Visited a parts distributor that runs its own warehouse robots and repairs them with its own mechanics. It needs a low self-driving robot that goes under a rack, jacks it off the floor and carries it to the pickers. We would build 300 a year.

- **Load:** 1000 kg with the rack. Its centre may lie 125 mm off the rack's middle and 800 mm above its underside.
- **Racks:** 1.75 m square. The underside is flat, stiff and 330 mm above the floor, and wants a bearing face of at least 1150 x 700 mm. The legs stand 1650 mm apart in the clear, both ways. A carried rack needs 20 mm under its feet on level floor. Raising takes 5 s at most.
- **Turning:** the rack keeps its heading while the robot turns on the spot beneath it. A quarter turn of the loaded rack takes 4 s.
- **Speed:** 1.5 m/s empty, 0.7 m/s laden. The laden robot stops within 0.5 m, also on a ramp with the power gone.
- **Floor:** dry, indoors, ramps of 4 %, steps of 4 mm, also from standstill.
- **Mass:** 300 kg at most, because of the mezzanine.
- **Codes:** 60 mm square on the floor, and 100 mm square in the middle of each rack's underside. The robot reads both, the rack's also when raised.
- **Charging:** the docks have two contacts 76 mm apart, 85 mm above the floor, 48 V and 30 A. The robot works eight hours between charges.
- **Standard:** ISO 3691-4.
- **Repairs:** no greasing between yearly services. One mechanic changes the battery with hand tools, lifts no piece over 15 kg, and leaves the main cover on. A dead robot can be freed and pushed away.

The maker is a plate-work and machining shop. It has no hard tooling for large covers, and one mill that takes a whole frame, with time for one set-up each.

# The design

**What the rack and the floor ask**

The robot has to be well under 330 mm high when lowered and well over 350 mm when raised. I choose 295 and 355 mm, a stroke of 60. That leaves 25 mm under the feet. At the foot of a 4 % ramp, a leg's far edge, 425 mm ahead of the front castors' contact, meets floor 17 mm higher, and 8 mm remain.

I size for 1000 kg plus an allowance of 100 kg for the lifted machinery, or 10.8 kN on the lift. The laden robot weighs about 1260 kg.

**Grip that grows with the load**

Two drive wheels at mid-length let the robot turn about the rack's centre. Four castors carry the rest. Six wheels on a rigid frame would leave the drive wheels hanging over a hollow. Sprung drive wheels fail differently. Pushing the laden front castors over a 4 mm step takes (12.4 - 2.9) / 2 x 0.43 = 2.0 kN, so at a friction of 0.7 the springs must press with 2.9 kN, and the empty robot weighs only 2.55 kN.

So each drive wheel shares a 20 mm steel rocker with its front castor. The pivot lies 260 mm ahead of the wheel, and the castor's contact 450 mm ahead, so the wheel takes 190/450 = 42 % of the pivot's load. Centred, the pivots carry 7.8 kN, and the wheels 3.3 kN plus 0.3 kN of their own weight. The rocker swings 2.5 degrees each way, onto rubber buffers.

With the load off centre in the worst direction, one pivot carries about 5.5 kN. Its two lined bushes see 2750 / (30 x 16) = 5.7 MPa, and run dry.

**Driving and stopping**

Each 180 mm wheel has a 750 W servo of 2.39 N m and a 20:1 planetary reducer. At 94 % efficiency that gives 45 N m, or 1.0 kN for both wheels. A 4 % ramp takes 0.5 kN and rolling about 0.25 kN. The peak is three times that: 135 N m against the reducer's 208, and 3.0 kN at the floor. At 3600 rpm the empty robot does 1.7 m/s. Laden it is held to 0.8 m/s.

The spring brakes alone give 3.2 x 20 x 2 / 0.09 = 1420 N. Down a 4 % ramp 930 N remain, so the robot stops from 0.8 m/s in 0.43 m.

**Raising the load from a low start**

A scissor that starts at 10 degrees needs 10.8 / tan 10° = 61 kN of thrust. Four screws would work, but they bring four greased nuts to keep in step. I use bell cranks with 70 mm arms that swing 25 degrees to each side of level, so their leverage changes by only a tenth. Two torsion shafts carry two cranks each, and coupling bars join the shafts. Four links push the carrier. The middle stays open for the cameras.

The shafts need 10.8 x 0.07 = 756 N m. A 750 W servo through 50:1, 20:54 and 17:61 gives 949 N m at 82 %. Its brake of 3.2 N m holds against 756 / 484 = 1.6 N m. The lift pinion has a bush of its own, which takes most of the tooth force off the reducer.

With the load 125 mm to the left, and no help from the front shaft, the 40 mm rear shaft carries about 590 N m across the body. That is about 90 MPa in its 32 mm square under the left crank, and it lets the left side sag 0.7 mm. Four 20 mm rods in bushed posts take the side forces. When lowered, the carrier rests on the posts.

**Turning the rack, and seeing past it**

A sealed slewing ring sits between two 14 mm steel plates, both milled flat. A 1.75 m rack has 526 kg m² about the axis, offset included. A quarter turn in 4 s asks 0.39 rad/s², or 207 N m plus friction. A 400 W servo through 40:1 and 20:140 gives 313 N m at the ring, and its reducer works at about 30 of its 110 N m. The motor rides on the carrier below the ring. Nothing electric turns, so there is no slip ring.

Two cameras stand back to back on a bridge in the middle. One looks through the floor, the other up through a funnel in the top plate.

The top plate is 1300 x 824 x 15 mm, larger than the bearing face that the rack wants. In aluminium it weighs about 41 kg. In steel it would be 120 kg, which the mass limit can't bear.

**A frame faced once**

The frame is laser-cut S355: an 8 mm base, 5 mm webs and a 10 mm cross member in line with the rocker pivots. Tenons locate the main plates for welding. Welding distorts, so every guide post and bearing stands on a welded pad, and all pads are faced and drilled in one set-up. The bearing blocks, cheeks and posts are aluminium and bolt on with dowels or spigots.

The cross member is weakest beneath its web slots. Alone, without weld or base plate, it would see 305 MPa there against a yield of 355. That is at rest on a level floor. Fatigue at the welded slots, and the extra load on a pivot when a step lifts one rear castor, have still to be worked out for the joined section.

**Skin, edges and eyes**

At 300 a year the shell is vacuum-formed ABS in a hollow tool. That asks for 1 degree of draft and generous radii. Its walls stand 2.5 mm clear of the frame on rubber washers, with oversize holes, because plastic moves with temperature. Rubber safety edges wrap both ends. Scanners at two opposite corners see all round. A bought safety controller sets speeds and fields from load, lift height and plate angle. There are four stop buttons. Two copper bars at the front meet the dock's contacts.

With their switches on the face of the panel, the three keys would stand 6 mm beyond the safety edge, and one will be left in some day. So the switches sit 24 mm deep, in a milled aluminium well bonded behind the panel. The keys then end 1 mm behind the face of the rail that carries the edge, however hard the edge is pressed.

**Battery and cables**

One 40 Ah pack would weigh about 21 kg. I split it into two modules, the heavier 10.8 kg. With the top plate turned crosswise, 121 mm of the hatch lies free in front of it, and a module is 112 mm long. The front one lifts out. The rear one slides forward off its studs and follows.

Cables run in clips along the webs, with loops to the rockers and the carrier.

**Building and mending it**

The order is: frame, rocker units from the sides, castors from below, posts, lift axles, motor unit, floor units, carrier with ring, tray and panels. Then come shell, bumpers, scanners, battery and top plate.

The lids come off with the plate crosswise. The drives and fuses need the plate and the shell off. The lift motor also needs the tray, gear guard and converter out. This keeps the robot low, but the plate alone weighs 41 kg, and I have yet to ask the buyer whether his mechanics can work that way.

**Check against the brief**

- **Load and stability:** met by calculation, except for the cross member's fatigue and its load over steps, which aren't shown yet. With the load 125 mm forward, a stop at 1.3 m/s² would tip with 1.38 kN m about the pivots. The load holds with 1.32 and the frame with about 0.5. Down a 4 % ramp the same stop would tip with 1.79, which leaves almost no margin. The laden stop is therefore eased to 0.8 m/s²: it tips with 1.26 there, against 1.82, and takes 0.40 m from 0.8 m/s. The scanners' laden fields reach 0.6 m past the rack, 0.1 m more than the stop and the time to react take together. The stop down the ramp is to be tested.
- **Height:** met, 295 mm.
- **Foot clearance:** 25 mm, less the sag of lift, tyres and rack; to be tested.
- **Bearing face:** met, 1300 x 824 mm.
- **Turning between the legs:** met for the body, which sweeps 1482 mm, but missed by the scanners. They also see the rack's legs, about 1.17 m from the middle, and the round field that watches a turning plate reaches 1.2 m, so the legs would stop the robot. The laden fields for travel reach 1.48 m ahead of the middle and take in the front legs too. Nor can the round field shrink: a turning rack's corners reach 1.24 m, so it already ends 40 mm short of them and would miss people there. Fields that reach past the corners and leave out the legs at every angle of the plate have to be worked out and tested; the model doesn't have them.
- **Raising:** met, 3 s at 20 mm/s plus ramps.
- **Quarter turn:** met by calculation. The same drive keeps the rack's heading while the robot turns; how closely is to be tested.
- **Speeds:** met, 1.7 and 0.8 m/s.
- **Stopping:** 0.43 m plus the brakes' delay with the power gone. The eased stop takes 0.40 m, which leaves scanners, safety controller and drives 0.10 m, or 0.12 s, to react. Both are to be tested.
- **Ramps:** met. Slope and rolling take 0.75 of the 1.0 kN. At a sharp foot or crest the drive wheels move 18 x 490 / 940 = 9 mm against the castors, and the rockers allow about 15 before they meet their buffers.
- **Steps from standstill:** missed in one case. With the load 125 mm to the rear and the rear castors against the step, they need about 2.5 kN and the wheels grip about 2.0. The robot backs off 30 mm and takes the step at 0.2 m/s. Pivots further back would add grip but cost stability, so I ask the buyer whether backing off will do.
- **Mass:** 260 kg, an estimate; to be weighed.
- **Codes:** the openings are wide enough. At full height the upper one shows a circle of 81 mm radius, and the code needs 71; the lower one shows 57, and the code needs 42. The cameras' own angle and focus are to be tested.
- **Dock:** met for place and current. The bars lie 7 mm behind the front of the safety edge, so the dock's contacts must reach past it; to be tested.
- **Eight hours:** the battery keeps 5 % of its 1920 Wh back, which allows 228 W on average. Rolling laden at 0.8 m/s takes 200 W at the wheels alone, so the draw over the buyer's working day must be worked out first; to be tested.
- **ISO 3691-4:** to be assessed, and missed on two points: the round field, as shown under turning, and the scanners' height. They look out more than 215 mm above the floor, over the 200 mm test body that lies on it. They must sit lower.
- **Greasing:** the pivots run dry; whether the open gear teeth last a year is to be tested.
- **Battery change:** met. On a dead robot the hand charger must first free the plate's brake, so that the plate can be turned crosswise.
- **Dead robot:** a hand charger powers the brake release; to be tested.

One weak spot remains. About 150 kg on the plate's very front edge (220 x 260 / 390) tilts the empty frame onto its buffers. If the buyer expects people or goods there, which I must ask, the pivots have to move forward, at some cost in grip.

I hold back the model's release until the scanners sit lower, and their fields, the cross member's fatigue and load over steps, and the battery's daily draw are worked out. The buyer must also have agreed to the backing off at steps and to the way of repair, and have said what may load the plate's front edge.

design.py (build123d, millimetres) builds the pieces and their assembly, and ends with product, the parts list, where each made piece names the folder of its shop programs. Its other words: bodies: what moves as one, the first standing still; joins: how the copies of a body hold; joints: a tree, each at 0 in the pose drawn; stops: copies that meet at the end of a range; loops: pins that close a linkage; couples: gears, screws, belts and cables; rolls: how it runs on the floor; cables: drawn only; order: each copy with the way it comes from, and how far; show: about six seconds of the product at work; along: threaded on before the wire is fixed; carries: the load of its use; yearly: how many are made in a year; spec: the ratings, loads, sizes and flows of such a product; drives: what moves each axis; tools: tool points with their payload. Part 1 of 5:

FILE: design.py
"""Jacking warehouse robot for 1000 kg: two drive wheels on rockers, a bell-crank lift and a turning top plate.
x runs across the body, y along it with the control panel at the rear (-y), z up."""

import math
from functools import cache

from build123d import *


SIDES = (1, -1)  # right and left; front and rear
CORNERS = ((1, 1), (-1, -1), (1, -1), (-1, 1))  # the first two carry the scanners
PITCH = {3: 0.5, 4: 0.7, 5: 0.8, 6: 1, 8: 1.25, 10: 1.5}  # ISO coarse threads
CLEAR = {3: 3.4, 4: 4.5, 5: 5.5, 6: 6.6, 8: 9, 10: 11}  # ISO 273 clearance holes
SUNK = 2.24  # ISO 10642 head, in thread diameters
LEAD = 0.5  # lead-in chamfer of bores and shaft ends
RUN, TIGHT, FLOAT = 0.04, 0.03, 0.5  # running clearance, interference, end float


def polar(r, angle, about=(0, 0)):
    return about[0] + r * math.cos(math.radians(angle)), about[1] + r * math.sin(math.radians(angle))


def circle_of(d, count, start=0):
    return [polar(d / 2, start + 360 * k / count) for k in range(count)]


def both(*points):
    return [(s * x, y) for x, y in points for s in SIDES]


def four(x, y):
    return both((x, y), (x, -y))


# ---------------------------------------------------------------- top plate and funnel
PLATE_W, PLATE_L, PLATE_T, PLATE_TOP = 824, 1300, 15, 295
PLATE_CUT, PLATE_R, PLATE_BEVEL = 86, 50, 1.5
PLATE_Z = PLATE_TOP - PLATE_T
PLATE_SCREWS = both((186, 190), (120, 108), (45, 214), (186, -14), (186, -216), (120, -348))
HEAD_BORE, HEAD_DEPTH = 17.5, 10.5  # counterbore for ISO 4762 M10
LABEL_W, LABEL_L, LABEL_DEPTH, LABEL_R, LABEL_Y = 108, 45, 3, 3.5, 579
RECESS_D, RECESS_DEPTH, PLATE_BORE = 220, 6, 182
FUNNEL_T, FUNNEL_RIM, FUNNEL_MOUTH = 3, 214, 164
FUNNEL_FLOOR, FUNNEL_HOLE, FUNNEL_H, PANE_D, PANE_T = 120, 100, 70, 114, 3  # a pane closes its floor
FUNNEL_SCREWS = circle_of(194, 4)
SPIN_R = 2  # radius of the spinning mandrels' edges

# ---------------------------------------------------------------- shell
SHELL_X, SHELL_Y, SHELL_CUT, SHELL_R, WALL = 412, 651, 90, 60, 3  # half width and half length at GAUGE_Z
GAUGE_Z, SKIRT_Z, SHOULDER_Z, BEVEL = 115, 25, 206, 19
DRAFT, EDGE_R, TIER_FOOT_R = 1, 12, 12  # draft of the upright walls in a hollow tool, and radii that the formed sheet follows
TIER_X, TIER_Y, TIER_R, TIER_DRAFT = 318, 556, 60, 3
ROOF_Z, ROOF_R = 254, 18
HATCH_X, HATCH_Y, HATCH_R = 222, 533, 25  # open over the carrier, the battery and the boards
LID_T, LID_X, LID_END, LID_STARTS = 4, 254, 540, (292, -238)  # the cowl rises between the battery's lid and the boards'
LID_SCREWS = [both((242, s * 426), (234, s * 516)) for s in SIDES]  # a lid fits one way only; the top plate uncovers all screws when it stands crosswise
RIVET_HOLE, RIVET_HEAD, RIVET_HEAD_T = 6, 9, 0.8  # blind rivet nuts M4; the lids lie on their heads
ARCH_R, ARCH_END_R, ROUTER_R = 97, 8, 3.5
SILL_Y, SILL_Z = 398, 46  # the shell's edge steps up over the bumpers
NOTCH_X, NOTCH_Z, NOTCH_R = 231, 122, 15  # opening for the end panels
LIGHT_RUN, LIGHT_Z, LIGHT_CUT, LENS_GAP = 51, 68, 11, 0.4  # the lights reach LIGHT_RUN past the corner's ends, and are bonded along their tops
OBLONG_W, OBLONG_H, OBLONG_Z, OBLONG_GAP, OBLONG_LIP, OBLONG_LIP_T = 108, 32, 149, 0.4, 5, 2
NIB_W, NIB_H, NIB_R = 2, 0.35, 4.5  # two nibs bridge the oblong cover's seam
DISH_Y, DISH_Z, DISH_D = -362, 132, 70
DISH_T, DISH_FLOOR, DISH_MOUTH, DISH_RIM, DISH_H = 2, 44, 67, 90, 15
POCKET_W, POCKET_DEPTH, POCKET_Z, POCKET_R, RELIEF_R = 115, 124, 171, 9, 10  # for the scanners
END_SCREW_X, END_SCREW_Z, SIDE_SCREW_Y = 241, 66, 299
END_TAB_SCREW, SIDE_TAB_X, SIDE_TAB_Y = (180, 586), 339, (262, -334)
SHOULDER_SCREWS = four(*END_TAB_SCREW) + both(*((SIDE_TAB_X, y) for y in SIDE_TAB_Y))
SHELL_GAP, CUSHION = 2.5, (4.3, 12, 3)  # the walls stand clear of the frame, on rubber washers: bore, diameter, free thickness
SHELL_HOLE, SHELL_SLOT = 6, 8  # the plastic moves under flanged screw heads

# ---------------------------------------------------------------- bumpers and end panels
BUMPER_Z, RAIL_T, RAIL_H, BUMPER_END = 34, 4, 20, 402
EDGE_DEPTH, EDGE_H, EDGE_WALL = 17, 18, 2.5
RAIL_END_X, RAIL_SIDE_Y = (-240, -80, 80, 240), (425, 505)  # screws under the safety edge
LEAD_NOTCH, LEAD_Y, LEAD_Z = 6, 465, 40.3  # where the safety edge's lead passes the rail
PANEL_T, PANEL_W, PANEL_TOP, PANEL_FOOT, CONTROL_Z = 2.5, 504, 126, 30, 85
PANEL_SCREWS = [(x, 630) for x in (-235, 0, 235)]
BEZEL_RIM, BEZEL_SILL, BEZEL_GAP, BEZEL_T = 7, 54, 1.2, 5
STOP_X, BUTTON_X, KEY_X, SOCKET_X = -197, (-54, -18, 18, 54), (90, 126, 162), (-148, -95, 204)
STOP_D, BUTTON_D, SOCKET_D = 22, 16, 24  # barrels; IEC 60947-5-1 holes are 22.3 and 16.2
STOP_HOLE, BUTTON_HOLE, SOCKET_HOLE = 22.3, 16.2, 24.3
STOP_HEAD, STOP_RISE, STOP_DEEP, LEGEND_D, LEGEND_T = 36, 20, 40, 46, 0.5
BUTTON_DEEP, SOCKET_DEEP = 30, 24
KEY_SINK, KEY_WELL, KEY_WELL_R, KEY_WELL_WALL = 24, (106, 48), 6, 3  # the key switches sit in a well, so that their keys end behind the bumper rail's face
CHARGE_W, CHARGE_H, CHARGE_T, CHARGE_WINDOW = 170, 50, 12, (112, 26)  # front end
CHARGE_SCREWS = four(77, 17)
CONTACT_X, CONTACT_W, CONTACT_H, CONTACT_T, CONTACT_R, CONTACT_SEAT = 38, 56, 24, 8, 5, 3
SLEEVE_D = 10  # a brass sleeve takes the terminal screw's force and the current through the block

# ---------------------------------------------------------------- wheels
WHEEL_D, TYRE_W, TYRE_FACE, RIM_D, WHEEL_TURN = 180, 48, 407.5, 152, 53
AXLE_Z = WHEEL_D / 2
TREAD_T, TREAD_SIDE, CROWN = 8, 6, 0.2  # the tread wraps the hub's rim
SIDEWALL, GATE_LAND = 2, 7  # the tyre narrows so much on each side from rim to tread; a flat ring on its back takes the mould's gate
HUB_X, HUB_BACK, HUB_FACE, HUB_WEB, HUB_ROOM, HUB_POCKET, HUB_PILOT = 382, -24.5, 24.5, 10, 136, 70, 30
HUB_SCREWS = circle_of(52, 6, 15)
CAP_D, CAP_T, CAP_Z, CAP_TAP_DEPTH = 112, 3, 22, 9
CAP_SCREWS = circle_of(84, 4)
TRIM_D, TRIM_BORE, TRIM_T, TRIM_GAP = 149, 115, 1, 6

# ---------------------------------------------------------------- rockers and castors
ROCKER_X, ROCKER_T, PIVOT_Y, ROCKER_SWING, PIVOT_END, PIVOT_SEAT = 330, 20, 260, 2.5, 19, 36  # the wheel rises or drops 15 against the castors
ROCKER_EYE, PIVOT_EYE, ROCKER_TAIL, ROCKER_TOP = 63, 38, -130, 188
ROCKER_CLAMPS = [(-95, 90), (144, 134), (340, 75), (465, 153)]  # holes that hold it down for boring
ROCKER_WINDOWS = [(144, 103, 140, 42), (340, 116, 70, 52)]
TAP_NOTCH_L, TAP_NOTCH_DEPTH = 12, 3  # one castor screw lies under the arm; its tap runs out in this notch
BUFFER_Y, BUFFER_D, BUFFER_H = (-115, 360), 25, 20
CASTOR_X, CASTOR_Y, CASTOR_H, CASTOR_D, CASTOR_TRAIL, CASTOR_WELL = 310, 470, 130, 100, 20, 158
CASTOR_PLATE, CASTOR_PLATE_T, CASTOR_SCREWS = (100, 75), 10, four(37.5, 22.5)  # screwed on from below, beside the wheels
SHELF_T, SHELF_EDGE = 12, 362
NOSE_D, REDUCER_SCREWS, WHEEL_REDUCER_L, WHEEL_RATIO = 90, circle_of(106, 8, 22.5), 55, 20

# ---------------------------------------------------------------- welded frame
BASE_Z, BASE_T, BASE_INSET = 29, 8, 1.7
DECK, BASE_SIDE = BASE_Z + BASE_T, SHELL_X - BASE_INSET - SHELL_GAP
PAD_T, PAD_STOCK, PAD_RIM = 4, 2, 4  # every post and bearing stands on a welded pad; all are faced in one set-up after welding
PIVOT_PAD_T, PIVOT_PAD_END, PIVOT_PAD_TAIL = 10, 240, 36  # a thick pad carries both bearings of a rocker; its tail lies under the cross member
SEAT_Z, PIVOT_SEAT_Z, PIVOT_Z = DECK + PAD_T, DECK + PIVOT_PAD_T, AXLE_Z + PIVOT_PAD_T - PAD_T
WELL_X, WELL_Y, CAMERA_HOLE = 246, 85, 70  # openings for the wheels and the floor camera
BASE_WINDOWS = [(0, 412, 370, 230), (0, 112, 170, 64), (0, 198, 100, 64), (0, -255, 100, 60), (-76, -383, 228, 160), (164, -375, 36, 150), (110, 590, 180, 44), (0, -590, 400, 44),
                *((s * x, *rest) for s in SIDES for x, *rest in ((276, 347, 64, 70), (320, 148, 140, 84), (369, -255, 42, 240), (285, -350, 90, 40), (200, -2, 156, 96)))]  # x, y, across, along
PAN_T, PAN_X, PAN_Y, PAN_SCREWS = 1, 224, 622, four(214, 190) + four(214, 465) + four(214, 590)
WEB_X, WEB_T, WEB_END_Z, BULKHEAD_Y, BULKHEAD_X = 224, 5, CASTOR_H + SHELF_T, 550, 320
TAB_T, TAB_W = 6, 30
FRAME_TOP = SHOULDER_Z - WALL - TAB_T
CABLE_WINDOW, WINDOW_R, TRIM_LIP, TRIM_WALL = (-128, 118, 76, 118), 12, 4, 1.5  # lined with an edge guard
WEB_WINDOWS = [(-260, 118, 110, 96), (418, 90, 204, 60), (-474, 84, 104, 52)]
MOTOR_ARCH, ARCH_CORNER, WEB_WINDOW_R = (-58, 58, 150), 30, 24  # from y, to y, top
CROSS_T, CROSS_TOP, CROSS_END, GUSSET_Y = 10, 108, 298, -384
CROSS_NOSE, CROSS_TOE = 2, (26, 12)  # the cross member runs out on the pad in a soft toe: its tip's height; its length and rise
CROSS_Y = PIVOT_Y - CROSS_T / 2  # the cross member stands in line with the rockers' pivots
RIB_Y, RIB_TOP, RIB_END, BULKHEAD_LOW = -146, 82, 50, 110
TENON_L, TENON_H, TENON_PLAY = 40, 6, 0.4
WEB_TENONS, CROSS_TENON_X = (-300, 110, 420), 180
SIGNAL_CLIP, POWER_CLIP, BAND_W, BAND_T, LINER_W, LINER_T, CLIP_LEGS = 12, 16, 12, 0.8, 14.4, 1.5, 1.8  # rubber-lined P-clips
CLIPS = {SIGNAL_CLIP: (13.5, 5.93, 289), POWER_CLIP: (14.5, 7, 294)}  # from bundle to screw; the liner's straight and its arc
SIGNAL_TAPS, POWER_TAPS = [(y, 190) for y in (190, 10, -236, -352)], [(y, 164) for y in (235, 62, -179, -333)]  # on the webs
LOOP_TAP = (-112.5, 0)  # on the base: the fixed end of the carrier's cable loop

# ---------------------------------------------------------------- lift
STROKE, OVERTRAVEL, ARM, TIE_ARM, LINK_L, LUG_Y = 60, 2, 70, 72, 130, 190
SWING = math.degrees(math.asin(STROKE / 2 / ARM))  # the cranks swing this far to each side of level
SHAFT_Y = [s * LUG_Y - polar(ARM, SWING)[0] for s in SIDES]  # front, rear
KNEE_Z = AXLE_Z - STROKE / 2
LUG_Z = KNEE_Z + LINK_L
TIE_PINS = [polar(TIE_ARM, 90 - SWING, (y, AXLE_Z)) for y in SHAFT_Y]
CRANK_X, CRANK_T, CRANK_HUB, EYE_R, LINK_T, LINK_W, BAR_W = 170, 20, 34, 19, 15, 26, 20
PIN_D, PIN_HEAD, PIN_HEAD_T, PIN_L, GROOVE_D, GROOVE_W, GROOVE_Z = 20, 26, 3, 42, 19, 1.3, 37.5  # groove to DIN 471
SHAFT_D, SQUARE, SQUARE_PLAY, JOURNAL_D, SHAFT_END = 40, 32, 0.06, 30, 208
SQUARE_R = 3  # the hubs' squares have round corners, against fatigue
LINK_BUSH, MAIN_BUSH, GEAR_BUSH, PINION_BUSH = (20, 23, 16.5, 30), (30, 34, 16, 42), (25, 28, 16.5, 35), (40, 44, 16, 53)  # ISO 3547: bore, seat, length, flange
BLOCK_T, BLOCK_R, BLOCK_FOOT, BLOCK_SCREW, BLOCK_EAR, BLOCK_DOWEL = 20, 24, 18, 33.5, 8.5, 14
BLOCK_H = AXLE_Z - SEAT_Z
BLOCK_X = CRANK_X + CRANK_T + FLOAT + (MAIN_BUSH[1] - MAIN_BUSH[0]) / 2
DOWEL_D, DOWEL_L, DOWEL_PROUD, DOWEL_HOLE, DOWEL_DEPTH, DOWEL_GRIP = 6, 20, 8, 6.1, 10, 0.02  # reamed undersize where a dowel is pressed in
LUG_W, LUG_SCREW, LUG_DOWEL_DEPTH = 60, 21, 7
RIGGING_D, RIGGING = 5.1, both((24, -4))  # two 5 mm pins through the web hold each lug upright, lift down, until the carrier is on
SECTOR_M, SECTOR_Z, SECTOR_TEETH, SECTOR_T, SECTOR_WAY, SHAFT_PINION_Z = 4, 61, 11, 25, 145, 17
GEAR_M, GEAR_Z, GEAR_W, GEAR_HUB, GEAR_BORE, GEAR_SEAT_L, GEAR_STEP = 2.5, 54, 24, 50, 30, 58, 4
PINION_Z, LIFT_PINION_W, LIFT_PINION_L, BACKLASH, LIFT_RATIO = 20, 30, 48, 0.2, 50
GEAR_KEY, MOTOR_KEY = (8, 7, 50, 4, 3.3), (6, 6, 3.5, 2.8)  # DIN 6885: width, height, length (only for the gear's key), depths in shaft and hub
PINION_AXIS = polar(SECTOR_M * (SECTOR_Z + SHAFT_PINION_Z) / 2, SECTOR_WAY, (SHAFT_Y[1], AXLE_Z))
GEAR_SPAN = GEAR_M * (GEAR_Z + PINION_Z) / 2
MOTOR_WAY = 180 + math.degrees(math.asin((PINION_AXIS[1] - AXLE_Z) / GEAR_SPAN))
LIFT_AXIS = polar(GEAR_SPAN, MOTOR_WAY, PINION_AXIS)
CHEEK_X, CHEEK_T, CHEEK_R = 66, 15, 30
OUTER_CHEEK_SCREWS, OUTER_CHEEK_DOWELS = (-172, BLOCK_SCREW), (-140, BLOCK_DOWEL)  # along y from the rear shaft
INNER_CHEEK_SCREWS, INNER_CHEEK_DOWELS = (-62, 72), (-48, 86)  # along y from the motor; the dowels go through the feet, and are pulled from above
PULL_DOWEL_L, PULL_THREAD = 30, 6
PINION_BLOCK_X, PINION_BLOCK_R = 119, 32  # the lift pinion runs in a bush of its own, which takes two thirds of the tooth force off the reducer
PINION_BLOCK_SCREWS, PINION_BLOCK_DOWELS = (-41.5, 41.5), (-20, 20)
GUARD_T, GUARD_R, GUARD_Z, GUARD_END, GUARD_Y = 2.5, 4, (135, 250), 215, (-460, -305)  # the gear guard stands between the gears and the cables
GUARD_SCREWS, TIE_SLOT, GUARD_TIES = [(-415, 160), (-352, 160)], 3, [(x, z) for x in (130, 195) for z in (195, 215, 235)]
POSTS = four(106, 200)
POST_D, POST_FLANGE, POST_FLANGE_T, POST_BORE, POST_SEAT, POST_SPIGOT, POST_SPIGOT_L = 46, 80, 13, 22, 96, 32, 4
POST_SCREWS = four(22, 22)
GUIDE_BUSH = (20, 23, 25)  # ISO 3547
ROD_L, ROD_SPIGOT, ROD_SPIGOT_L = 166, 14, 13
ROD_HOLE = 15.5  # the rods find their places in the carrier before their screws are tightened
ROD_COLLAR, ROD_COLLAR_T, POST_WAY = 26, 6, 27  # the collars meet steps in the posts at the top of the stroke

# ---------------------------------------------------------------- carrier and turntable
CARRIER_Z, CARRIER_T, CARRIER_X, CARRIER_Y, CARRIER_BORE = 212, 14, 200, (-230, 283), 280  # carrier and turntable are milled flat for the slewing ring
RING_Z = CARRIER_Z + CARRIER_T
RING_M, RING_TEETH, RING_BORE, RING_RACE, RING_OD, RING_H, RING_STEP, RING_FACE = 3, 140, 290, 345, 398, 40, 6, 22
INNER_SCREWS, OUTER_SCREWS = circle_of(314, 12, 15), circle_of(374, 12, 15)
INNER_DOWELS, OUTER_DOWELS, RING_DOWEL, RING_DOWEL_DEPTH = circle_of(314, 2), circle_of(374, 2, 90), 8, 10  # pressed into the slewing ring
RING_DOWEL_HOLE, RING_DOWEL_SLOT = 8.1, 10  # in each plate the first dowel of a pair finds a slot, the second a hole
SLEW_Y, SLEW_RATIO, SLEW_DROP, SLEW_FACE = RING_M * (RING_TEETH + PINION_Z) / 2, 40, 65, 50
SPACER_H, COWL_T, COWL_R, COWL_GAP, COWL_SCREWS = 30, 1.5, 2.5, 4, four(145, 212)  # the cowl fills the hatch at every height of the lift
COWL_X, COWL_Y = HATCH_X - COWL_GAP, (LID_STARTS[1] + COWL_GAP, LID_STARTS[0] - COWL_GAP)
COWL_Z, COWL_FOOT = RING_Z + SPACER_H, ROOF_Z - WALL - STROKE - OVERTRAVEL - 2
TABLE_Z = RING_Z + RING_H
TABLE_T, TABLE_BORE, TABLE_D, TABLE_ARM, HOME_AT = PLATE_Z - TABLE_Z, 284, 410, 46, (0, -124)

# ---------------------------------------------------------------- motors and electrics
SERVO_750, SERVO_400 = (80, 150, 70, 90, 6, 19, 35), (60, 125, 50, 70, 5, 14, 30)  # flange, length, spigot, bolt circle, screw, shaft, its length
SERVO_FLANGE_T = 10
GEARBOX_D, GEARBOX_L, GEARBOX_SPIGOT, GEARBOX_SHAFT, LIFT_COLLAR, SLEW_COLLAR = 80, 100, 60, 20, 20, 20  # size 80 planetary face
GEARBOX_SCREWS = circle_of(70, 4, 45)
WASHER_D, WASHER_T = 28, 6
SENSOR_D, SENSOR_L, SENSOR_GAP = 12, 55, 1.5  # M12 x 1
SHEET_T, STAND_T, STAND_R = 3, 5, 7.5  # brackets; those that carry the scanners, and their bends
CLINCH = {3: (4.2, 6.3, 1.5), 4: (5.4, 7.9, 2)}  # self-clinching nuts: hole, body, height
SCANNER_W, SCANNER_L, SCANNER_Z, SCANNER_TOP, SCANNER_BACK = 112, 120, 173, 215, -122  # from the middle of the corner, outward
HOOD_AT, HOOD_D, HOOD_TOP_D, HOOD_H = -58, 74, 95, 42
SCANNER_SCREWS, SCANNER_PLUGS, SCANNER_NOTCH = [(x, s * 48) for x in (-112, -34) for s in SIDES], [(-85, s * 15) for s in SIDES], 6
BRACKET_AT, BRACKET_W, BRACKET_FOOT, LIGHT_BRACKET_TOP = -20, 110, -57, 72
GROMMET_AT, GROMMET_HOLE = (-12, 95), 25  # the light's lead goes through it
BRACKET_SCREWS = [(-47, s * 30) for s in SIDES]
LED_BOARD, LED_BOARD_Z, LED_HOLES = (96, 22), 58, both((43, 0))
MAIN_BOARD, BOARD_HOLES, BOARD_T, STANDOFF_H = (110, 76), four(50, 33), 1.6, 6
LED_PLUG, HEADER_H = (0, 6), 8.5
# Latching Micro-Fit 3.0 sockets: x, y, rows, ways. Sockets that are wired differently differ in size.
SAFETY_PLUGS = {"supply": (-37, -26, 1, 2), "lift drive": (-30, 26, 2, 10), "turntable drive": (30, 26, 2, 14), "left drive": (0, 26, 2, 16), "right drive": (5, 2, 2, 18),
                "controller": (-23, -26, 1, 3), "brake button": (-4, -26, 1, 5), "safety controller": (26, -26, 2, 20), "link": (38, 2, 1, 6)}
IO_PLUGS = {"link": (-32, -26, 1, 6), "battery": (-12, 29, 2, 6), "loudspeaker": (3, 29, 2, 4), "programming": (20, 29, 1, 4),
            "hub": (37, 29, 2, 2), "lights": (-5, -26, 2, 8), "panel": (25, -26, 2, 12)}
BOARDS_AT = [(-140, -487), (-16, -487)]  # safety board, input and output board
TRAY_Z, TRAY_T, TRAY_RIM = DECK + 110, 2.5, 9
TRAY_POSTS = [(-205, -532), (207, -532), (207, -474), (50, -474), (50, -322), (-205, -322)]  # at its corners
TIE_BAR, TIE_BAR_SCREWS, TIE_BARS_AT = (240, 12), both((112, 0)), [(-78, -439), (-78, -534)]  # the leads are tied to these before and behind the boards
BRIDGE_X, BRIDGE_Z, BRIDGE_W, BRIDGE_FOOT, BRIDGE_SCREWS = 48, 120, 60, 80, four(68, 18)
CAMERA_W, CAMERA_H, CAMERA_EAR = 40, 36, (29, 17)
# The battery is two modules, each narrow enough to lift out between the crosswise top plate and the hatch's end; the rear one slides forward off its studs first.
BATTERY, BATTERY_EAR, BATTERY_EAR_T = (400, 112, 150), (19, 60), 4
BATTERY_Y = (PLATE_W / 2 + HATCH_Y) / 2
BATTERY_SCREWS, BATTERY_SLOTS, STUD, STUD_THREAD = both((210, 15)), both((210, -15)), (8, 13, 3.1), 9  # a stud's shoulder, head and head height
HANDLE_ROOM, HANDLE_D = (116, 48), 12  # a bow handle on each lid, with room for a hand
BATTERY_PLUGS = [(-170, -28), (-130, 28), (130, 0), (170, -28), (38, 36), (-38, 36), (170, 36)]  # plus, minus, auxiliary, data, charge plus, charge minus, hand charger
BATTERY_LINK = (-95, -28)  # the rear module's lead plugs into the front one
LOAD_SENSOR, LOAD_SENSOR_SCREWS, LOAD_SENSOR_Z = (76, 20, 12), both((28, 0)), 86  # on the cross member, which bears the load at every height of the lift
PLUG_D, PLUG_H, EAR_T = 12, 10, 3
# boxed units: length, width, height, rows of sockets on the lid, sockets in a row
SERVO_DRIVE, CONTACTOR, FUSE_BLOCK, CONVERTER, CHOPPER = (150, 36, 100, 1, 4), (60, 44, 56, 1, 3), (140, 50, 30, 1, 7), (130, 64, 35, 1, 4), (96, 56, 40, 1, 1)
SWITCH, CONTROLLER, SAFETY_UNIT, SPEAKER = (96, 60, 28, 1, 6), (190, 110, 42, 1, 5), (120, 64, 36, 3, 6), (70, 48, 35, 1, 1)
DRIVES_AT = both((268, -228), (316, -228))  # right wheel, left wheel, turntable, lift
CONTACTOR_AT, FUSE_AT, CONVERTER_AT, SWITCH_AT, SPEAKER_AT, CHOPPER_AT = (-86, -105), (62, -105), (-110, -505), (130, -514), (-105, 590), (0, -188)
CONTROLLER_AT, SAFETY_UNIT_AT = (-78, -374), (135, -505)  # on the tray
AERIALS = both((70, 35))


# ================================================================ features
UP = (Align.CENTER, Align.CENTER, Align.MIN)


def boss(d, z0, z1, points=((0, 0),), mode=Mode.ADD):
    with Locations(*[(x, y, z0) for x, y in points]):
        Cylinder(d / 2, z1 - z0, align=UP, mode=mode)


def block(w, l, z0, z1, points=((0, 0),), mode=Mode.ADD):
    with Locations(*[(x, y, z0) for x, y in points]):
        Box(w, l, z1 - z0, align=UP, mode=mode)


def holes(d, z0, z1, points=((0, 0),)):
    boss(d, z0, z1, points, Mode.SUBTRACT)


def countersinks(d, top, points=((0, 0),)):
    with Locations(*[(x, y, top - d / 2) for x, y in points]):
        Cone(0, d / 2, d / 2, align=UP, mode=Mode.SUBTRACT)


def seats(d, thickness, points=((0, 0),)):
    """Reamed or bored holes through a plate, with a lead-in at both ends."""
    holes(d, 0, thickness, points)
    with Locations(*points):
        Cone(d / 2 + LEAD, d / 2, LEAD, align=UP, mode=Mode.SUBTRACT)
        with Locations((0, 0, thickness - LEAD)):
            Cone(d / 2, d / 2 + LEAD, LEAD, align=UP, mode=Mode.SUBTRACT)


def drilled(d, depth, mouths, along):
    with Locations(*[Plane(mouth, z_dir=along) for mouth in mouths]):
        Cylinder(d / 2, depth, align=UP, mode=Mode.SUBTRACT)


def blind_taps(m, depth, mouths, along):
    """The core hole goes three pitches deeper than the thread."""
    drilled(m, depth, mouths, along)
    drilled(round(m - PITCH[m] + 0.001, 1), depth + 3 * PITCH[m], mouths, along)


def dowel_holes(depth, mouths, along):
    drilled(DOWEL_HOLE, depth, mouths, along)
    with Locations(*[Plane(mouth, z_dir=-Vector(along)) for mouth in mouths]):
        countersinks(DOWEL_HOLE + 2 * LEAD, 0)


def rounded(corners, plane=Plane.XY):
    """A polygon of (x, y) or (x, y, radius)."""
    with BuildSketch(plane) as outline:
        with BuildLine():
            Polyline(*[c[:2] for c in corners], close=True)
        make_face()
        for x, y, r in (c for c in corners if len(c) > 2):
            fillet(outline.vertices().sort_by_distance((x, y))[0], r)
    return outline.sketch


def belted(circles):
    """The outline that a belt takes round circles (x, y, radius), given anticlockwise."""
    ways = [math.degrees(math.atan2(b[1] - a[1], b[0] - a[0]) - math.acos((a[2] - b[2]) / math.dist(a[:2], b[:2]))) for a, b in zip(circles, circles[1:] + circles[:1])]
    with BuildSketch() as outline:
        with BuildLine():
            for a, b, arrive, leave in zip(circles, circles[1:] + circles[:1], ways[-1:] + ways, ways):
                CenterArc(a[:2], a[2], arrive, (leave - arrive) % 360)
                Line(polar(a[2], leave, a), polar(b[2], leave, b))
        make_face()
    return outline.sketch


def windows(openings, r):
    with BuildSketch() as cut:
        for x, y, w, h in openings:
            with Locations((x, y)):
                RectangleRounded(w, h, r)
    return cut.sketch


def slots(points, length, width):
    """They run along y."""
    with BuildSketch() as cut:
        with Locations(*points):
            SlotOverall(length, width, rotation=90)
    return cut.sketch


def dowel_slot(dowels):
    """It points at the other dowel, so that the pair's distance is free."""
    (x, y), (other_x, other_y) = dowels
    with BuildSketch() as cut:
        with Locations((x, y)):
            SlotOverall(RING_DOWEL_SLOT, RING_DOWEL_HOLE, rotation=math.degrees(math.atan2(y - other_y, x - other_x)))
    return cut.sketch


def slot_and_hole(dowels, depth):
    extrude(dowel_slot(dowels), depth, mode=Mode.SUBTRACT)
    holes(RING_DOWEL_HOLE, 0, depth, dowels[1:])


def cut_corners(x, y, cut, r, inset=0):
    """A rectangle of half sizes x and y with cut and blended corners, drawn in by inset."""
    with BuildSketch() as outline:
        Rectangle(2 * (x - inset), 2 * (y - inset))
        chamfer(outline.vertices(), cut - inset * (2 - math.sqrt(2)))
        fillet(outline.vertices(), r - inset)
    return outline.sketch


def bent(path, t, r, plane=Plane.XY):
    """The section of bent sheet: path is its middle line, r the inside radius."""
    with BuildSketch(plane) as section:
        with BuildLine():
            FilletPolyline(*path, radius=r + t / 2)
        trace(line_width=t)
    return section.sketch


def turned(profile):
    """A half section of (radius, z) for revolving about z."""
    return rounded(profile, Plane.XZ)


def spun(hole, floor, mouth, rim, height, t):
    """The half section of a dish whose hollow side has these diameters; its floor is at z = 0."""
    step = t * math.tan(math.atan2(height, (mouth - floor) / 2) / 2)
    return turned([(hole / 2, 0), (floor / 2, 0, SPIN_R), (mouth / 2, height, SPIN_R + t), (rim / 2, height), (rim / 2, height - t),
                   (mouth / 2 + step, height - t, SPIN_R), (floor / 2 + step, -t, SPIN_R + t), (hole / 2, -t)])


def toothed(module, teeth):
    """A 20 degree involute wheel with a tooth on +x."""
    pitch, pressure = module * teeth / 2, math.radians(20)
    base, tip, root = pitch * math.cos(pressure), pitch + module, pitch - 1.25 * module
    involute = lambda a: math.tan(a) - a
    half = lambda r: math.degrees((math.pi * module - BACKLASH) / 4 / pitch + involute(pressure) - involute(math.acos(min(base / r, 1))))
    radii = [max(base, root) + (tip - max(base, root)) * (k / 4) ** 1.5 for k in range(5)]
    blend = 0.42 * module if base > root else 0  # the hob rounds the root of a small pinion
    spread, edges = math.degrees(blend / root), []
    for a in (360 * k / teeth for k in range(teeth)):
        for s in SIDES:
            edges.append(Edge.make_spline([polar(r, a + s * half(r)) for r in radii]))
            if blend:
                edges.append(Edge.make_line(polar(base, a + s * half(root)), polar(root + blend, a + s * half(root))))
                edges.append(Edge.make_three_point_arc(*(polar(root + blend * (1 - up), a + s * (half(root) + spread * (1 - along))) for along, up in circle_of(2, 8)[:3])))
        edges.append(Edge.make_three_point_arc(*(polar(tip, a + s * half(tip)) for s in (-1, 0, 1))))
        edges.append(Edge.make_three_point_arc(*(polar(root, a + b) for b in (half(root) + spread, 180 / teeth, 360 / teeth - half(root) - spread))))
    return Face(Wire(edges))


def keyed_bore(d, key_width, key_depth, length):
    seats(d, length)
    block(d / 2 + key_depth, key_width, 0, length, [(d / 4 + key_depth / 2, 0)], Mode.SUBTRACT)


def lean(z):
    """How far the draft has drawn the shell's wall in at height z."""
    return (z - GAUGE_Z) * math.tan(math.radians(DRAFT))


# ================================================================ top plate and funnel
def plate_outline():
    return cut_corners(PLATE_W / 2, PLATE_L / 2, PLATE_CUT, PLATE_R)


def label_pockets():
    return windows([(0, s * LABEL_Y, LABEL_W, LABEL_L) for s in SIDES], LABEL_R)


@cache
def make_top_plate():
    with BuildPart() as plate:
        extrude(plate_outline(), PLATE_T)
        chamfer(plate.edges().group_by(Axis.Z)[-1], PLATE_BEVEL)
        holes(PLATE_BORE, 0, PLATE_T)
        holes(RECESS_D, PLATE_T - RECESS_DEPTH, PLATE_T)
        with Locations((0, 0, PLATE_T - PLATE_BEVEL)):
            Cone(RECESS_D / 2, RECESS_D / 2 + PLATE_BEVEL, PLATE_BEVEL, align=UP, mode=Mode.SUBTRACT)
        extrude(Pos(Z=PLATE_T) * label_pockets(), -LABEL_DEPTH, mode=Mode.SUBTRACT)
        holes(CLEAR[10], 0, PLATE_T, PLATE_SCREWS)
        holes(HEAD_BORE, PLATE_T - HEAD_DEPTH, PLATE_T, PLATE_SCREWS)
        holes(3, 0, PLATE_T, FUNNEL_SCREWS)
        slot_and_hole(OUTER_DOWELS, RING_DOWEL)
    return plate.part


def funnel_section():
    return spun(FUNNEL_HOLE, FUNNEL_FLOOR, FUNNEL_MOUTH, FUNNEL_RIM, FUNNEL_H, FUNNEL_T)


@cache
def make_funnel():
    with BuildPart() as funnel:
        revolve(funnel_section(), Axis.Z)
        holes(CLEAR[3], FUNNEL_H - FUNNEL_T, FUNNEL_H, FUNNEL_SCREWS)
        countersinks(3 * SUNK, FUNNEL_H, FUNNEL_SCREWS)
    return funnel.part


@cache
def make_funnel_pane():
    with BuildPart() as pane:
        boss(PANE_D, 0, PANE_T)
    return pane.part


# ================================================================ shell and what is bonded to it
LIGHT_X, LIGHT_Y = SHELL_X - SHELL_CUT - LIGHT_RUN, SHELL_Y - SHELL_CUT - LIGHT_RUN
FAR = 60  # cutters reach this far past the shell


def corner(sx, sy):
    """The middle of a cut corner, on the floor, with x pointing outward."""
    return Location((sx * (SHELL_X - SHELL_CUT / 2), sy * (SHELL_Y - SHELL_CUT / 2)), math.degrees(math.atan2(sy, sx)))


def shell_outline(inset):
    return cut_corners(SHELL_X, SHELL_Y, SHELL_CUT, SHELL_R, inset)


@cache
def shell_body(inset, bottom):
    """The shell as a solid, drawn in by inset: 0 is its outside, WALL its inside."""
    shoulder, grow = SHOULDER_Z - inset, 2 * BEVEL
    with BuildPart() as bevel:  # round the ends and corners; it runs out in the sides
        start = lean(SHOULDER_Z - BEVEL) + inset * math.sqrt(2) - grow
        extrude(Pos(Z=SHOULDER_Z - BEVEL - grow) * cut_corners(SHELL_X + 2 * FAR, SHELL_Y, SHELL_CUT + 2 * FAR, SHELL_R, start), grow + BEVEL + 2, taper=45)
        block(4 * SHELL_X, 4 * SHELL_Y, -FAR, SHOULDER_Z - BEVEL - grow)
    with BuildPart() as body:
        extrude(Pos(Z=bottom) * shell_outline(lean(bottom) + inset), shoulder - bottom, taper=DRAFT)
        add(bevel.part, mode=Mode.INTERSECT)
        slopes = body.faces().filter_by(lambda face: 0.6 < face.normal_at().Z < 0.8)
        rim = body.faces().sort_by(Axis.Z)[-1].edges()
        fillet(rim + [e for e in slopes.edges() if e not in rim and sum(e in face.edges() for face in slopes) == 1], EDGE_R - inset)
        with BuildSketch(Plane.XY.offset(shoulder)):
            foot = inset * (1 - math.tan(math.radians(TIER_DRAFT)))
            RectangleRounded(2 * (TIER_X - foot), 2 * (TIER_Y - foot), TIER_R - foot)
        extrude(amount=ROOF_Z - SHOULDER_Z, taper=TIER_DRAFT)
        fillet(body.edges().group_by(Axis.Z)[-1], ROOF_R - inset)
        fillet(body.faces().filter_by(Plane.XY).sort_by(Axis.Z)[1].inner_wires()[0].edges(), TIER_FOOT_R + inset)
    return body.part


def light_profile(start, gap=0):
    """A light's opening seen square to the wall, from its end at start toward the corner."""
    far = start + LIGHT_RUN + SHELL_CUT + FAR
    return [(start + gap, 0), (start + gap, LIGHT_Z - LIGHT_CUT, ROUTER_R), (start + gap + LIGHT_CUT, LIGHT_Z, ROUTER_R), (far, LIGHT_Z), (far, 0)]


@cache
def light_room(gap):
    with BuildPart() as room:
        extrude(rounded(light_profile(LIGHT_X, gap), Plane.XZ), SHELL_Y + FAR, dir=(0, 1, 0))
        extrude(rounded(light_profile(LIGHT_Y, gap), Plane.YZ), SHELL_X + FAR, dir=(1, 0, 0), mode=Mode.INTERSECT)
    return room.part


def arch_profile():
    with BuildSketch() as arch:
        with Locations((0, AXLE_Z)):
            Circle(ARCH_R)
        with Locations((0, SKIRT_Z)):
            Rectangle(3 * ARCH_R, FAR, align=(Align.CENTER, Align.MAX))
        fillet([v for v in arch.vertices() if abs(v.Y - SKIRT_Z) < 0.1 and abs(v.X) < ARCH_R], ARCH_END_R)
    return arch.sketch


def sill_profile(s):
    return rounded([(s * SILL_Y, 0), (s * SILL_Y, SILL_Z, ROUTER_R), (s * (SHELL_Y + FAR), SILL_Z), (s * (SHELL_Y + FAR), 0)])


def notch_profile(gap=0, bottom=0, r=()):
    x, top = NOTCH_X - gap, NOTCH_Z - gap
    return rounded([(x, bottom, *r), (x, top, NOTCH_R - gap), (-x, top, NOTCH_R - gap), (-x, bottom, *r)])


def hatch_profile():
    return windows([(0, 0, 2 * HATCH_X, 2 * HATCH_Y)], HATCH_R)


def pocket_profile():
    y, lobe = POCKET_W / 2, 2 * RELIEF_R
    return rounded([(FAR, y), (-POCKET_DEPTH, y, POCKET_R), (-POCKET_DEPTH, -y - lobe, POCKET_R), (lobe - POCKET_DEPTH, -y - lobe, POCKET_R), (lobe - POCKET_DEPTH, -y, 2), (FAR, -y)])


@cache
def make_shell():
    with BuildPart() as shell:
        add(shell_body(0, SKIRT_Z))
        add(shell_body(WALL, SKIRT_Z - 10), mode=Mode.SUBTRACT)
        for profile in (arch_profile(), sill_profile(1), sill_profile(-1)):
            extrude(Plane.YZ * profile, SHELL_X + FAR, both=True, mode=Mode.SUBTRACT)
        extrude(Plane.XZ * notch_profile(), SHELL_Y + FAR, both=True, mode=Mode.SUBTRACT)
        for room in (light_room(0), light_room(0).mirror(Plane.YZ)):
            with PolarLocations(0, 2):
                add(room, mode=Mode.SUBTRACT)
        with BuildSketch(Plane.XZ):
            with Locations((0, OBLONG_Z)):
                SlotOverall(OBLONG_W, OBLONG_H)
        extrude(amount=SHELL_Y + FAR, mode=Mode.SUBTRACT)
        extrude(Pos(Z=SHOULDER_Z) * hatch_profile(), FAR, mode=Mode.SUBTRACT)
        for place in CORNERS[:2]:
            extrude(corner(*place) * Pos(Z=POCKET_Z) * pocket_profile(), ROOF_Z, dir=(0, 0, 1), mode=Mode.SUBTRACT)
        drilled(DISH_D, 2 * (SHELL_X + FAR), [(-SHELL_X - FAR, DISH_Y, DISH_Z)], (1, 0, 0))
        drilled(SHELL_HOLE, 2 * (SHELL_X + FAR), [(-SHELL_X - FAR, s * SIDE_SCREW_Y, BASE_Z + BASE_T / 2) for s in SIDES], (1, 0, 0))
        drilled(SHELL_HOLE, 2 * (SHELL_Y + FAR), [(s * END_SCREW_X, -SHELL_Y - FAR, END_SCREW_Z) for s in SIDES], (0, 1, 0))
        extrude(Pos(Z=SHOULDER_Z) * slots(SHOULDER_SCREWS, SHELL_SLOT, SHELL_HOLE), -WALL, mode=Mode.SUBTRACT)
        holes(RIVET_HOLE, ROOF_Z - WALL, ROOF_Z, LID_SCREWS[0] + LID_SCREWS[1])
    return shell.part


def lid_outline(k):
    start, end = LID_STARTS[k], SIDES[k] * LID_END
    return windows([(0, (start + end) / 2, 2 * LID_X, abs(end - start))], HATCH_R / 2)


def roof_lid(k):
    with BuildPart() as cover:
        extrude(lid_outline(k), LID_T)
        holes(CLEAR[4], 0, LID_T, LID_SCREWS[k])
        countersinks(4 * SUNK, LID_T, LID_SCREWS[k])
    return cover.part


@cache
def make_battery_lid():
    return roof_lid(0)


@cache
def make_board_lid():
    return roof_lid(1)


def corner_path(inset, start_x, end_y):
    """A line that follows the front right corner of the shell, inset from it."""
    shift = inset * math.tan(math.radians(22.5))
    return [(start_x, SHELL_Y - inset), (SHELL_X - SHELL_CUT - shift, SHELL_Y - inset), (SHELL_X - inset, SHELL_Y - SHELL_CUT - shift), (SHELL_X - inset, end_y)]


LENS_INSET = lean((SILL_Z + LIGHT_Z) / 2) + WALL / 2
LENS_PATH, LENS_R = corner_path(LENS_INSET, LIGHT_X + LENS_GAP, LIGHT_Y + LENS_GAP), SHELL_R - LENS_INSET - WALL / 2


@cache
def make_light_lens():
    with BuildPart() as lens:
        extrude(bent(LENS_PATH, WALL, LENS_R, Plane.XY.offset(SILL_Z - 1)), LIGHT_Z, dir=(0, 0, 1))
        add(light_room(LENS_GAP), mode=Mode.INTERSECT)
    return lens.part


def oblong(grow):
    with BuildSketch() as outline:
        SlotOverall(OBLONG_W + 2 * grow, OBLONG_H + 2 * grow)
    return outline.sketch


def cover_outline():
    side, ramp = OBLONG_H / 2 - OBLONG_GAP, math.sqrt(NIB_H * (2 * NIB_R - NIB_H))
    with BuildSketch() as outline:
        add(oblong(-OBLONG_GAP))
        Rectangle(NIB_W + 2 * ramp, 2 * (side + NIB_H))
        with Locations(four(NIB_W / 2 + ramp, side + NIB_R)):
            Circle(NIB_R, mode=Mode.SUBTRACT)
    return outline.sketch


@cache
def make_oblong_cover():
    with BuildPart() as cover:
        extrude(cover_outline(), WALL, dir=(0, 0, 1))
        extrude(oblong(OBLONG_LIP), -OBLONG_LIP_T)  # bonded behind the wall
    return cover.part


def dish_section():
    return spun(STOP_HOLE, DISH_FLOOR, DISH_MOUTH, DISH_RIM, DISH_H, DISH_T)


@cache
def make_stop_dish():
    with BuildPart() as dish:
        revolve(dish_section(), Axis.Z)
    return dish.part


# ================================================================ bumpers
def bumper_path(inset):
    right = corner_path(inset, 0, BUMPER_END)[1:]
    return [(-x, y) for x, y in right[::-1]] + right


RAIL_PATH, RAIL_R = bumper_path(BASE_INSET - RAIL_T / 2), SHELL_R - BASE_INSET
EDGE_INSET = BASE_INSET - RAIL_T
EDGE_Z = BASE_Z + BASE_T / 2
# mouths of the rail's screw holes, and the way that they run
RAIL_SCREWS = [((x, SHELL_Y - EDGE_INSET, EDGE_Z), (0, -1, 0)) for x in RAIL_END_X] + [((s * (SHELL_X - EDGE_INSET), y, EDGE_Z), (-s, 0, 0)) for s in SIDES for y in RAIL_SIDE_Y]


@cache
def make_bumper_rail():
    with BuildPart() as rail:
        extrude(bent(RAIL_PATH, RAIL_T, RAIL_R, Plane.XY.offset(BUMPER_Z)), RAIL_H / 2, both=True)
        for mouth, along in RAIL_SCREWS:
            with Locations(Plane(mouth, z_dir=-Vector(along))):
                holes(CLEAR[4], -RAIL_T, 0)
                countersinks(4 * SUNK, 0)
        block(FAR, LEAD_NOTCH, LEAD_Z - LEAD_NOTCH / 2, SILL_Z, [(SHELL_X, LEAD_Y)], Mode.SUBTRACT)
    return rail.part


@cache
def make_safety_edge():
    path = [(x, y, BUMPER_Z) for x, y in bumper_path(EDGE_INSET)]
    with BuildPart() as edge:
        with BuildLine() as line:
            FilletPolyline(*path, radius=SHELL_R - EDGE_INSET)
        with BuildSketch(Plane(path[-1], x_dir=(1, 0, 0), z_dir=(0, -1, 0))):
            add(rounded([(0, -EDGE_H / 2), (EDGE_DEPTH, -EDGE_H / 2, 8.5), (EDGE_DEPTH, EDGE_H / 2, 8.5), (0, EDGE_H / 2)]))
            with Locations((EDGE_DEPTH - EDGE_H / 2, 0)):
                Circle(EDGE_H / 2 - EDGE_WALL - 1, mode=Mode.SUBTRACT)  # the contact chamber
        sweep(path=line.wire())
    return edge.part


# ================================================================ end panels and their fittings
def on_wall(turn, across, z, depth=0):
    """A place on the shell's wall, z outward. turn: 0 front, 180 rear, -90 right, 90 left; across runs to the right as one faces the wall."""
    half = SHELL_X if turn % 180 else SHELL_Y
    return Rot(Z=turn) * Plane((-across, half - lean(z), z), x_dir=(-1, 0, 0), z_dir=(0, *polar(1, DRAFT))).offset(-depth).location


PANEL_DEPTH = WALL + SHELL_GAP


def on_panel(turn, across, z=CONTROL_Z):
    return on_wall(turn, across, z, PANEL_DEPTH)


PANEL_PATH = [(SHELL_Y - WALL - PANEL_FOOT, DECK + PANEL_T / 2), *((SHELL_Y - PANEL_DEPTH - PANEL_T / 2 - lean(z), z) for z in (DECK + PANEL_T / 2, PANEL_TOP))]


def panel_blank():
    extrude(bent(PANEL_PATH, PANEL_T, PANEL_T, Plane.YZ), PANEL_W / 2, both=True)
    holes(CLEAR[4], DECK, DECK + PANEL_T, PANEL_SCREWS)
    panel_holes(CLINCH[4][0], (END_SCREW_X, -END_SCREW_X), END_SCREW_Z)
    panel_holes(STOP_HOLE, (STOP_X,))


def panel_holes(d, places, z=CONTROL_Z):
    with Locations(*[on_panel(0, x, z) for x in places]):
        holes(d, -PANEL_T - 1, 1)


def key_window(grow=0):
    return windows([(0, 0, KEY_WELL[0] + 2 * grow, KEY_WELL[1] + 2 * grow)], KEY_WELL_R + grow)


@cache
def make_control_panel():
    with BuildPart() as panel:
        panel_blank()
        panel_holes(BUTTON_HOLE, BUTTON_X)
        panel_holes(SOCKET_HOLE, SOCKET_X)
        extrude(on_panel(0, KEY_X[1]) * key_window(), 2 * PANEL_T, both=True, mode=Mode.SUBTRACT)
    return panel.part


@cache
def make_key_well():
    """Its rim is bonded to the back of the panel; its floor is as thick as the panel."""
    with BuildPart() as well:
        extrude(key_window(KEY_WELL_WALL), KEY_SINK)
        extrude(Pos(Z=PANEL_T) * key_window(), KEY_SINK, mode=Mode.SUBTRACT)
        holes(BUTTON_HOLE, 0, PANEL_T, [(x - KEY_X[1], 0) for x in KEY_X])
    return well.part


@cache
def make_front_panel():
    with BuildPart() as panel:
        panel_blank()
        extrude(on_panel(0, 0) * windows([(0, 0, *CHARGE_WINDOW)], 6), 2 * PANEL_T, both=True, mode=Mode.SUBTRACT)
        with Locations(on_panel(0, 0)):
            holes(CLEAR[4], -PANEL_T - 1, 1, CHARGE_SCREWS)
    return panel.part


@cache
def make_bezel():
    with BuildPart() as bezel:
        extrude(notch_profile(BEZEL_GAP, SILL_Z - 1), BEZEL_T, dir=(0, 0, 1))
        extrude(notch_profile(BEZEL_RIM, BEZEL_SILL, (2,)), BEZEL_T, dir=(0, 0, 1), mode=Mode.SUBTRACT)
    return bezel.part


def contact_pockets():
    return windows([(s * CONTACT_X, 0, CONTACT_W + 0.6, CONTACT_H + 0.6) for s in SIDES], CONTACT_R)


def charge_outline():
    return windows([(0, 0, CHARGE_W, CHARGE_H)], 6)


@cache
def make_contact_block():
    with BuildPart() as holder:
        extrude(charge_outline(), CHARGE_T)
        extrude(Pos(Z=CHARGE_T) * contact_pockets(), -CONTACT_SEAT, mode=Mode.SUBTRACT)
        holes(SLEEVE_D + 0.2, 0, CHARGE_T, both((CONTACT_X, 0)))
        holes(CLEAR[4], 0, CHARGE_T, CHARGE_SCREWS)
    return holder.part


@cache
def make_contact_bar():
    with BuildPart() as bar:
        extrude(windows([(0, 0, CONTACT_W, CONTACT_H)], CONTACT_R), CONTACT_T)
        holes(6, 0, CONTACT_T)
    return bar.part


@cache
def make_stop_body():
    with BuildPart() as body:
        boss(28, 0, 5)
        boss(16, 5, STOP_RISE - 8)
        boss(STOP_D, -14, 0)
        boss(STOP_D - 2, -STOP_DEEP, -14)
    return body.part

@cache
def make_stop_head():
    with BuildPart() as head:
        revolve(turned([(8, 8), (STOP_HEAD / 2, 8, 1), (STOP_HEAD / 2, STOP_RISE - 1, 4), (6, STOP_RISE), (0, STOP_RISE), (0, STOP_RISE - 8), (8, STOP_RISE - 8)]), Axis.Z)
    return head.part


@cache
def make_ring(bore, d, t):
    with BuildPart() as ring:
        boss(d, 0, t)
        holes(bore, 0, t)
    return ring.part


@cache
def make_nut(d, flats, height):
    with BuildPart() as nut:
        with BuildSketch():
            RegularPolygon(flats / 2, 6, major_radius=False)
            Circle(d / 2, mode=Mode.SUBTRACT)
        extrude(amount=height)
    return nut.part


def barrel(d, deep):
    boss(d, -14, 0)
    boss(d - 2, -deep, -14)


@cache
def make_button_body():
    with BuildPart() as body:
        revolve(turned([(6, 0), (10, 0), (10, 1.5), (9, 2.5), (6, 2.5)]), Axis.Z)
        barrel(BUTTON_D, BUTTON_DEEP)
        holes(6, -4, 0)
        holes(9, -6, -4)
    return body.part


@cache
def make_button_cap():
    with BuildPart() as cap:
        boss(12, 0, 2.8)
        boss(6, -4, 0)
        boss(9, -6, -4)
    return cap.part


@cache
def make_key_switch():
    with BuildPart() as switch:
        revolve(turned([(0, 0), (10, 0), (10, 11, 1.5), (0, 11)]), Axis.Z)
        barrel(BUTTON_D, BUTTON_DEEP)
        extrude(rounded([(-4, 10), (4, 10), (4, 15), (10, 17, 2), (10, 30, 6), (-10, 30, 6), (-10, 17, 2), (-4, 15)], Plane.YZ), 2, both=True)  # the key
    return switch.part


@cache
def make_capped_socket():
    with BuildPart() as socket:
        revolve(turned([(0, 0), (18.5, 0), (18.5, 4, 1), (14, 4), (14, 8), (16.5, 8), (16.5, 13, 1), (15, 13), (15, 19, 2.5), (0, 19)]), Axis.Z)
        barrel(SOCKET_D, SOCKET_DEEP)
        extrude(bent([(16, 2), (28, 2), (28, 11), (14, 11)], 1.6, 2.5, Plane.YZ), 5, both=True)  # the cap's tether
    return socket.part


@cache
def make_scanner():
    front, half = SCANNER_BACK + SCANNER_L, SCANNER_W / 2
    with BuildPart() as scanner:
        extrude(Pos(Z=SCANNER_Z) * windows([(SCANNER_BACK + SCANNER_L / 2, 0, SCANNER_L, SCANNER_W)], POCKET_R), SCANNER_TOP - SCANNER_Z)
        block(16, 14, SCANNER_TOP - 2, SCANNER_TOP, [(front, s * half) for s in SIDES], Mode.SUBTRACT)
        holes(12, SCANNER_TOP - SCANNER_NOTCH, SCANNER_TOP, SCANNER_SCREWS)
        holes(CLEAR[4], SCANNER_Z, SCANNER_TOP, SCANNER_SCREWS)
        low, high, top = HOOD_D / 2, HOOD_TOP_D / 2, SCANNER_TOP + HOOD_H
        revolve(Pos(X=HOOD_AT) * turned([(0, SCANNER_TOP), (low, SCANNER_TOP), (high - 1.5, top - 22, 30), (high, top - 8), (high, top, 3), (0, top)]), Axis((HOOD_AT, 0), (0, 0, 1)))
        boss(PLUG_D, SCANNER_Z - PLUG_H, SCANNER_Z, SCANNER_PLUGS)
    return scanner.part


# ================================================================ wheels
TYRE_BACK = TYRE_FACE - TYRE_W - HUB_X
TYRE_FRONT, TYRE_MIDDLE, BED_R = TYRE_BACK + TYRE_W, TYRE_BACK + TYRE_W / 2, WHEEL_D / 2 - TREAD_T
BED_FRONT, BED_BACK = TYRE_FRONT - TREAD_SIDE, TYRE_BACK + TREAD_SIDE
TYRE_BED = [(RIM_D / 2, BED_FRONT), (BED_R - 1, BED_FRONT), (BED_R, BED_FRONT - 1), (BED_R, BED_BACK + 1), (BED_R - 1, BED_BACK), (RIM_D / 2, BED_BACK)]
HUB_OUTSIDE = [(RIM_D / 2, HUB_FACE), *TYRE_BED, (RIM_D / 2, HUB_BACK)]
HUB_FRONT = [(CAP_D / 2 + 0.3, HUB_FACE), (CAP_D / 2 + 0.3, CAP_Z), (HUB_POCKET / 2, CAP_Z), (HUB_POCKET / 2, HUB_WEB), (HUB_PILOT / 2, HUB_WEB)]
HUB_REAR = [(HUB_ROOM / 2, HUB_BACK), (HUB_ROOM / 2, 0), (HUB_PILOT / 2 + LEAD, 0), (HUB_PILOT / 2, LEAD)]


@cache
def make_wheel_hub():
    with BuildPart() as hub:
        revolve(turned(HUB_OUTSIDE + HUB_REAR + HUB_FRONT[::-1]), Axis.Z)
        holes(CLEAR[8], 0, HUB_WEB, HUB_SCREWS)
        blind_taps(3, CAP_TAP_DEPTH, [(x, y, CAP_Z) for x, y in CAP_SCREWS], (0, 0, -1))
    return hub.part


@cache
def make_tyre():
    with BuildPart() as tyre:
        revolve(turned([(RIM_D / 2, TYRE_BACK), (RIM_D / 2 + GATE_LAND, TYRE_BACK), (WHEEL_D / 2 - CROWN, TYRE_BACK + SIDEWALL, 4), (WHEEL_D / 2, TYRE_MIDDLE),
                        (WHEEL_D / 2 - CROWN, TYRE_FRONT - SIDEWALL, 4), (RIM_D / 2, TYRE_FRONT), *TYRE_BED]), Axis.Z)
    return tyre.part


@cache
def make_hub_cap():
    with BuildPart() as cap:
        boss(CAP_D, 0, CAP_T)
        holes(CLEAR[3], 0, CAP_T, CAP_SCREWS)
        countersinks(3 * SUNK, CAP_T, CAP_SCREWS)
    return cap.part


@cache
def make_wheel_trim():
    with BuildPart() as trim:
        with BuildSketch() as half:
            Circle(TRIM_D / 2)
            Circle(TRIM_BORE / 2, mode=Mode.SUBTRACT)
            split(bisect_by=Plane.XZ.offset(-TRIM_GAP / 2), keep=Keep.BOTTOM)
            fillet(half.vertices(), 4)
        extrude(amount=TRIM_T)
    return trim.part


# ================================================================ welded frame
def wall_of(bush):
    return (bush[1] - bush[0]) / 2


def ears(unit):
    return both((unit[0] / 2 + 7, 0))


def standing(points, z):
    return [Pos(x, y, z) for x, y in points]


def spots(place, points):
    """Where points of a placed piece lie on the floor plan."""
    return [tuple(round(v, 2) for v in (place * Pos(x, y)).position)[:2] for x, y in points]


PIVOT_BLOCK_X = (ROCKER_X - FLOAT - wall_of(MAIN_BUSH) - BLOCK_T / 2, ROCKER_X + ROCKER_T + FLOAT + wall_of(MAIN_BUSH) + BLOCK_T / 2)
LIFT_BLOCK_X = BLOCK_X + BLOCK_T / 2
PIVOT_X = ROCKER_X + ROCKER_T / 2
# middle of each bearing block, and the way that its bush's flange looks
BLOCKS = [(s * x, PIVOT_Y, s * way) for s in SIDES for x, way in zip(PIVOT_BLOCK_X, SIDES)] + [(s * LIFT_BLOCK_X, y, -s) for y in SHAFT_Y for s in SIDES if (s, y) != (1, SHAFT_Y[1])]
BLOCK_SCREWS, BLOCK_DOWELS = (-BLOCK_SCREW, BLOCK_SCREW), (-BLOCK_DOWEL, BLOCK_DOWEL)
# the sole of each bearing plate: x and y of its seat, thickness, screws and dowels along y
BLOCK_SOLE, OUTER_SOLE = (0, 0, BLOCK_T, BLOCK_SCREWS, BLOCK_DOWELS), (LIFT_BLOCK_X, SHAFT_Y[1], BLOCK_T, OUTER_CHEEK_SCREWS, OUTER_CHEEK_DOWELS)
PIVOT_SOLES = [(x - PIVOT_X, *BLOCK_SOLE[1:]) for x in PIVOT_BLOCK_X]
MOTOR_SOLES = [(PINION_BLOCK_X + CHEEK_T / 2, LIFT_AXIS[0], CHEEK_T, PINION_BLOCK_SCREWS, PINION_BLOCK_DOWELS), (CHEEK_X + CHEEK_T / 2, LIFT_AXIS[0], CHEEK_T, INNER_CHEEK_SCREWS, INNER_CHEEK_DOWELS)]
SOLES = [(x, y, *BLOCK_SOLE[2:]) for x, y, _ in BLOCKS] + [OUTER_SOLE] + MOTOR_SOLES


def fixings(soles):
    """Their screws, and their dowels."""
    return [[(x, y + along) for x, y, _, *rows in soles for along in rows[k]] for k in (0, 1)]


def seat_z(x):
    """The height of the faced pad under a bearing plate: the rockers' stand outside the webs."""
    return PIVOT_SEAT_Z if abs(x) > WEB_X else SEAT_Z


FOOT_SCREWS, FOOT_DOWELS = fixings(SOLES)
BUFFERS = [(s * PIVOT_X, y) for s in SIDES for y in BUFFER_Y]
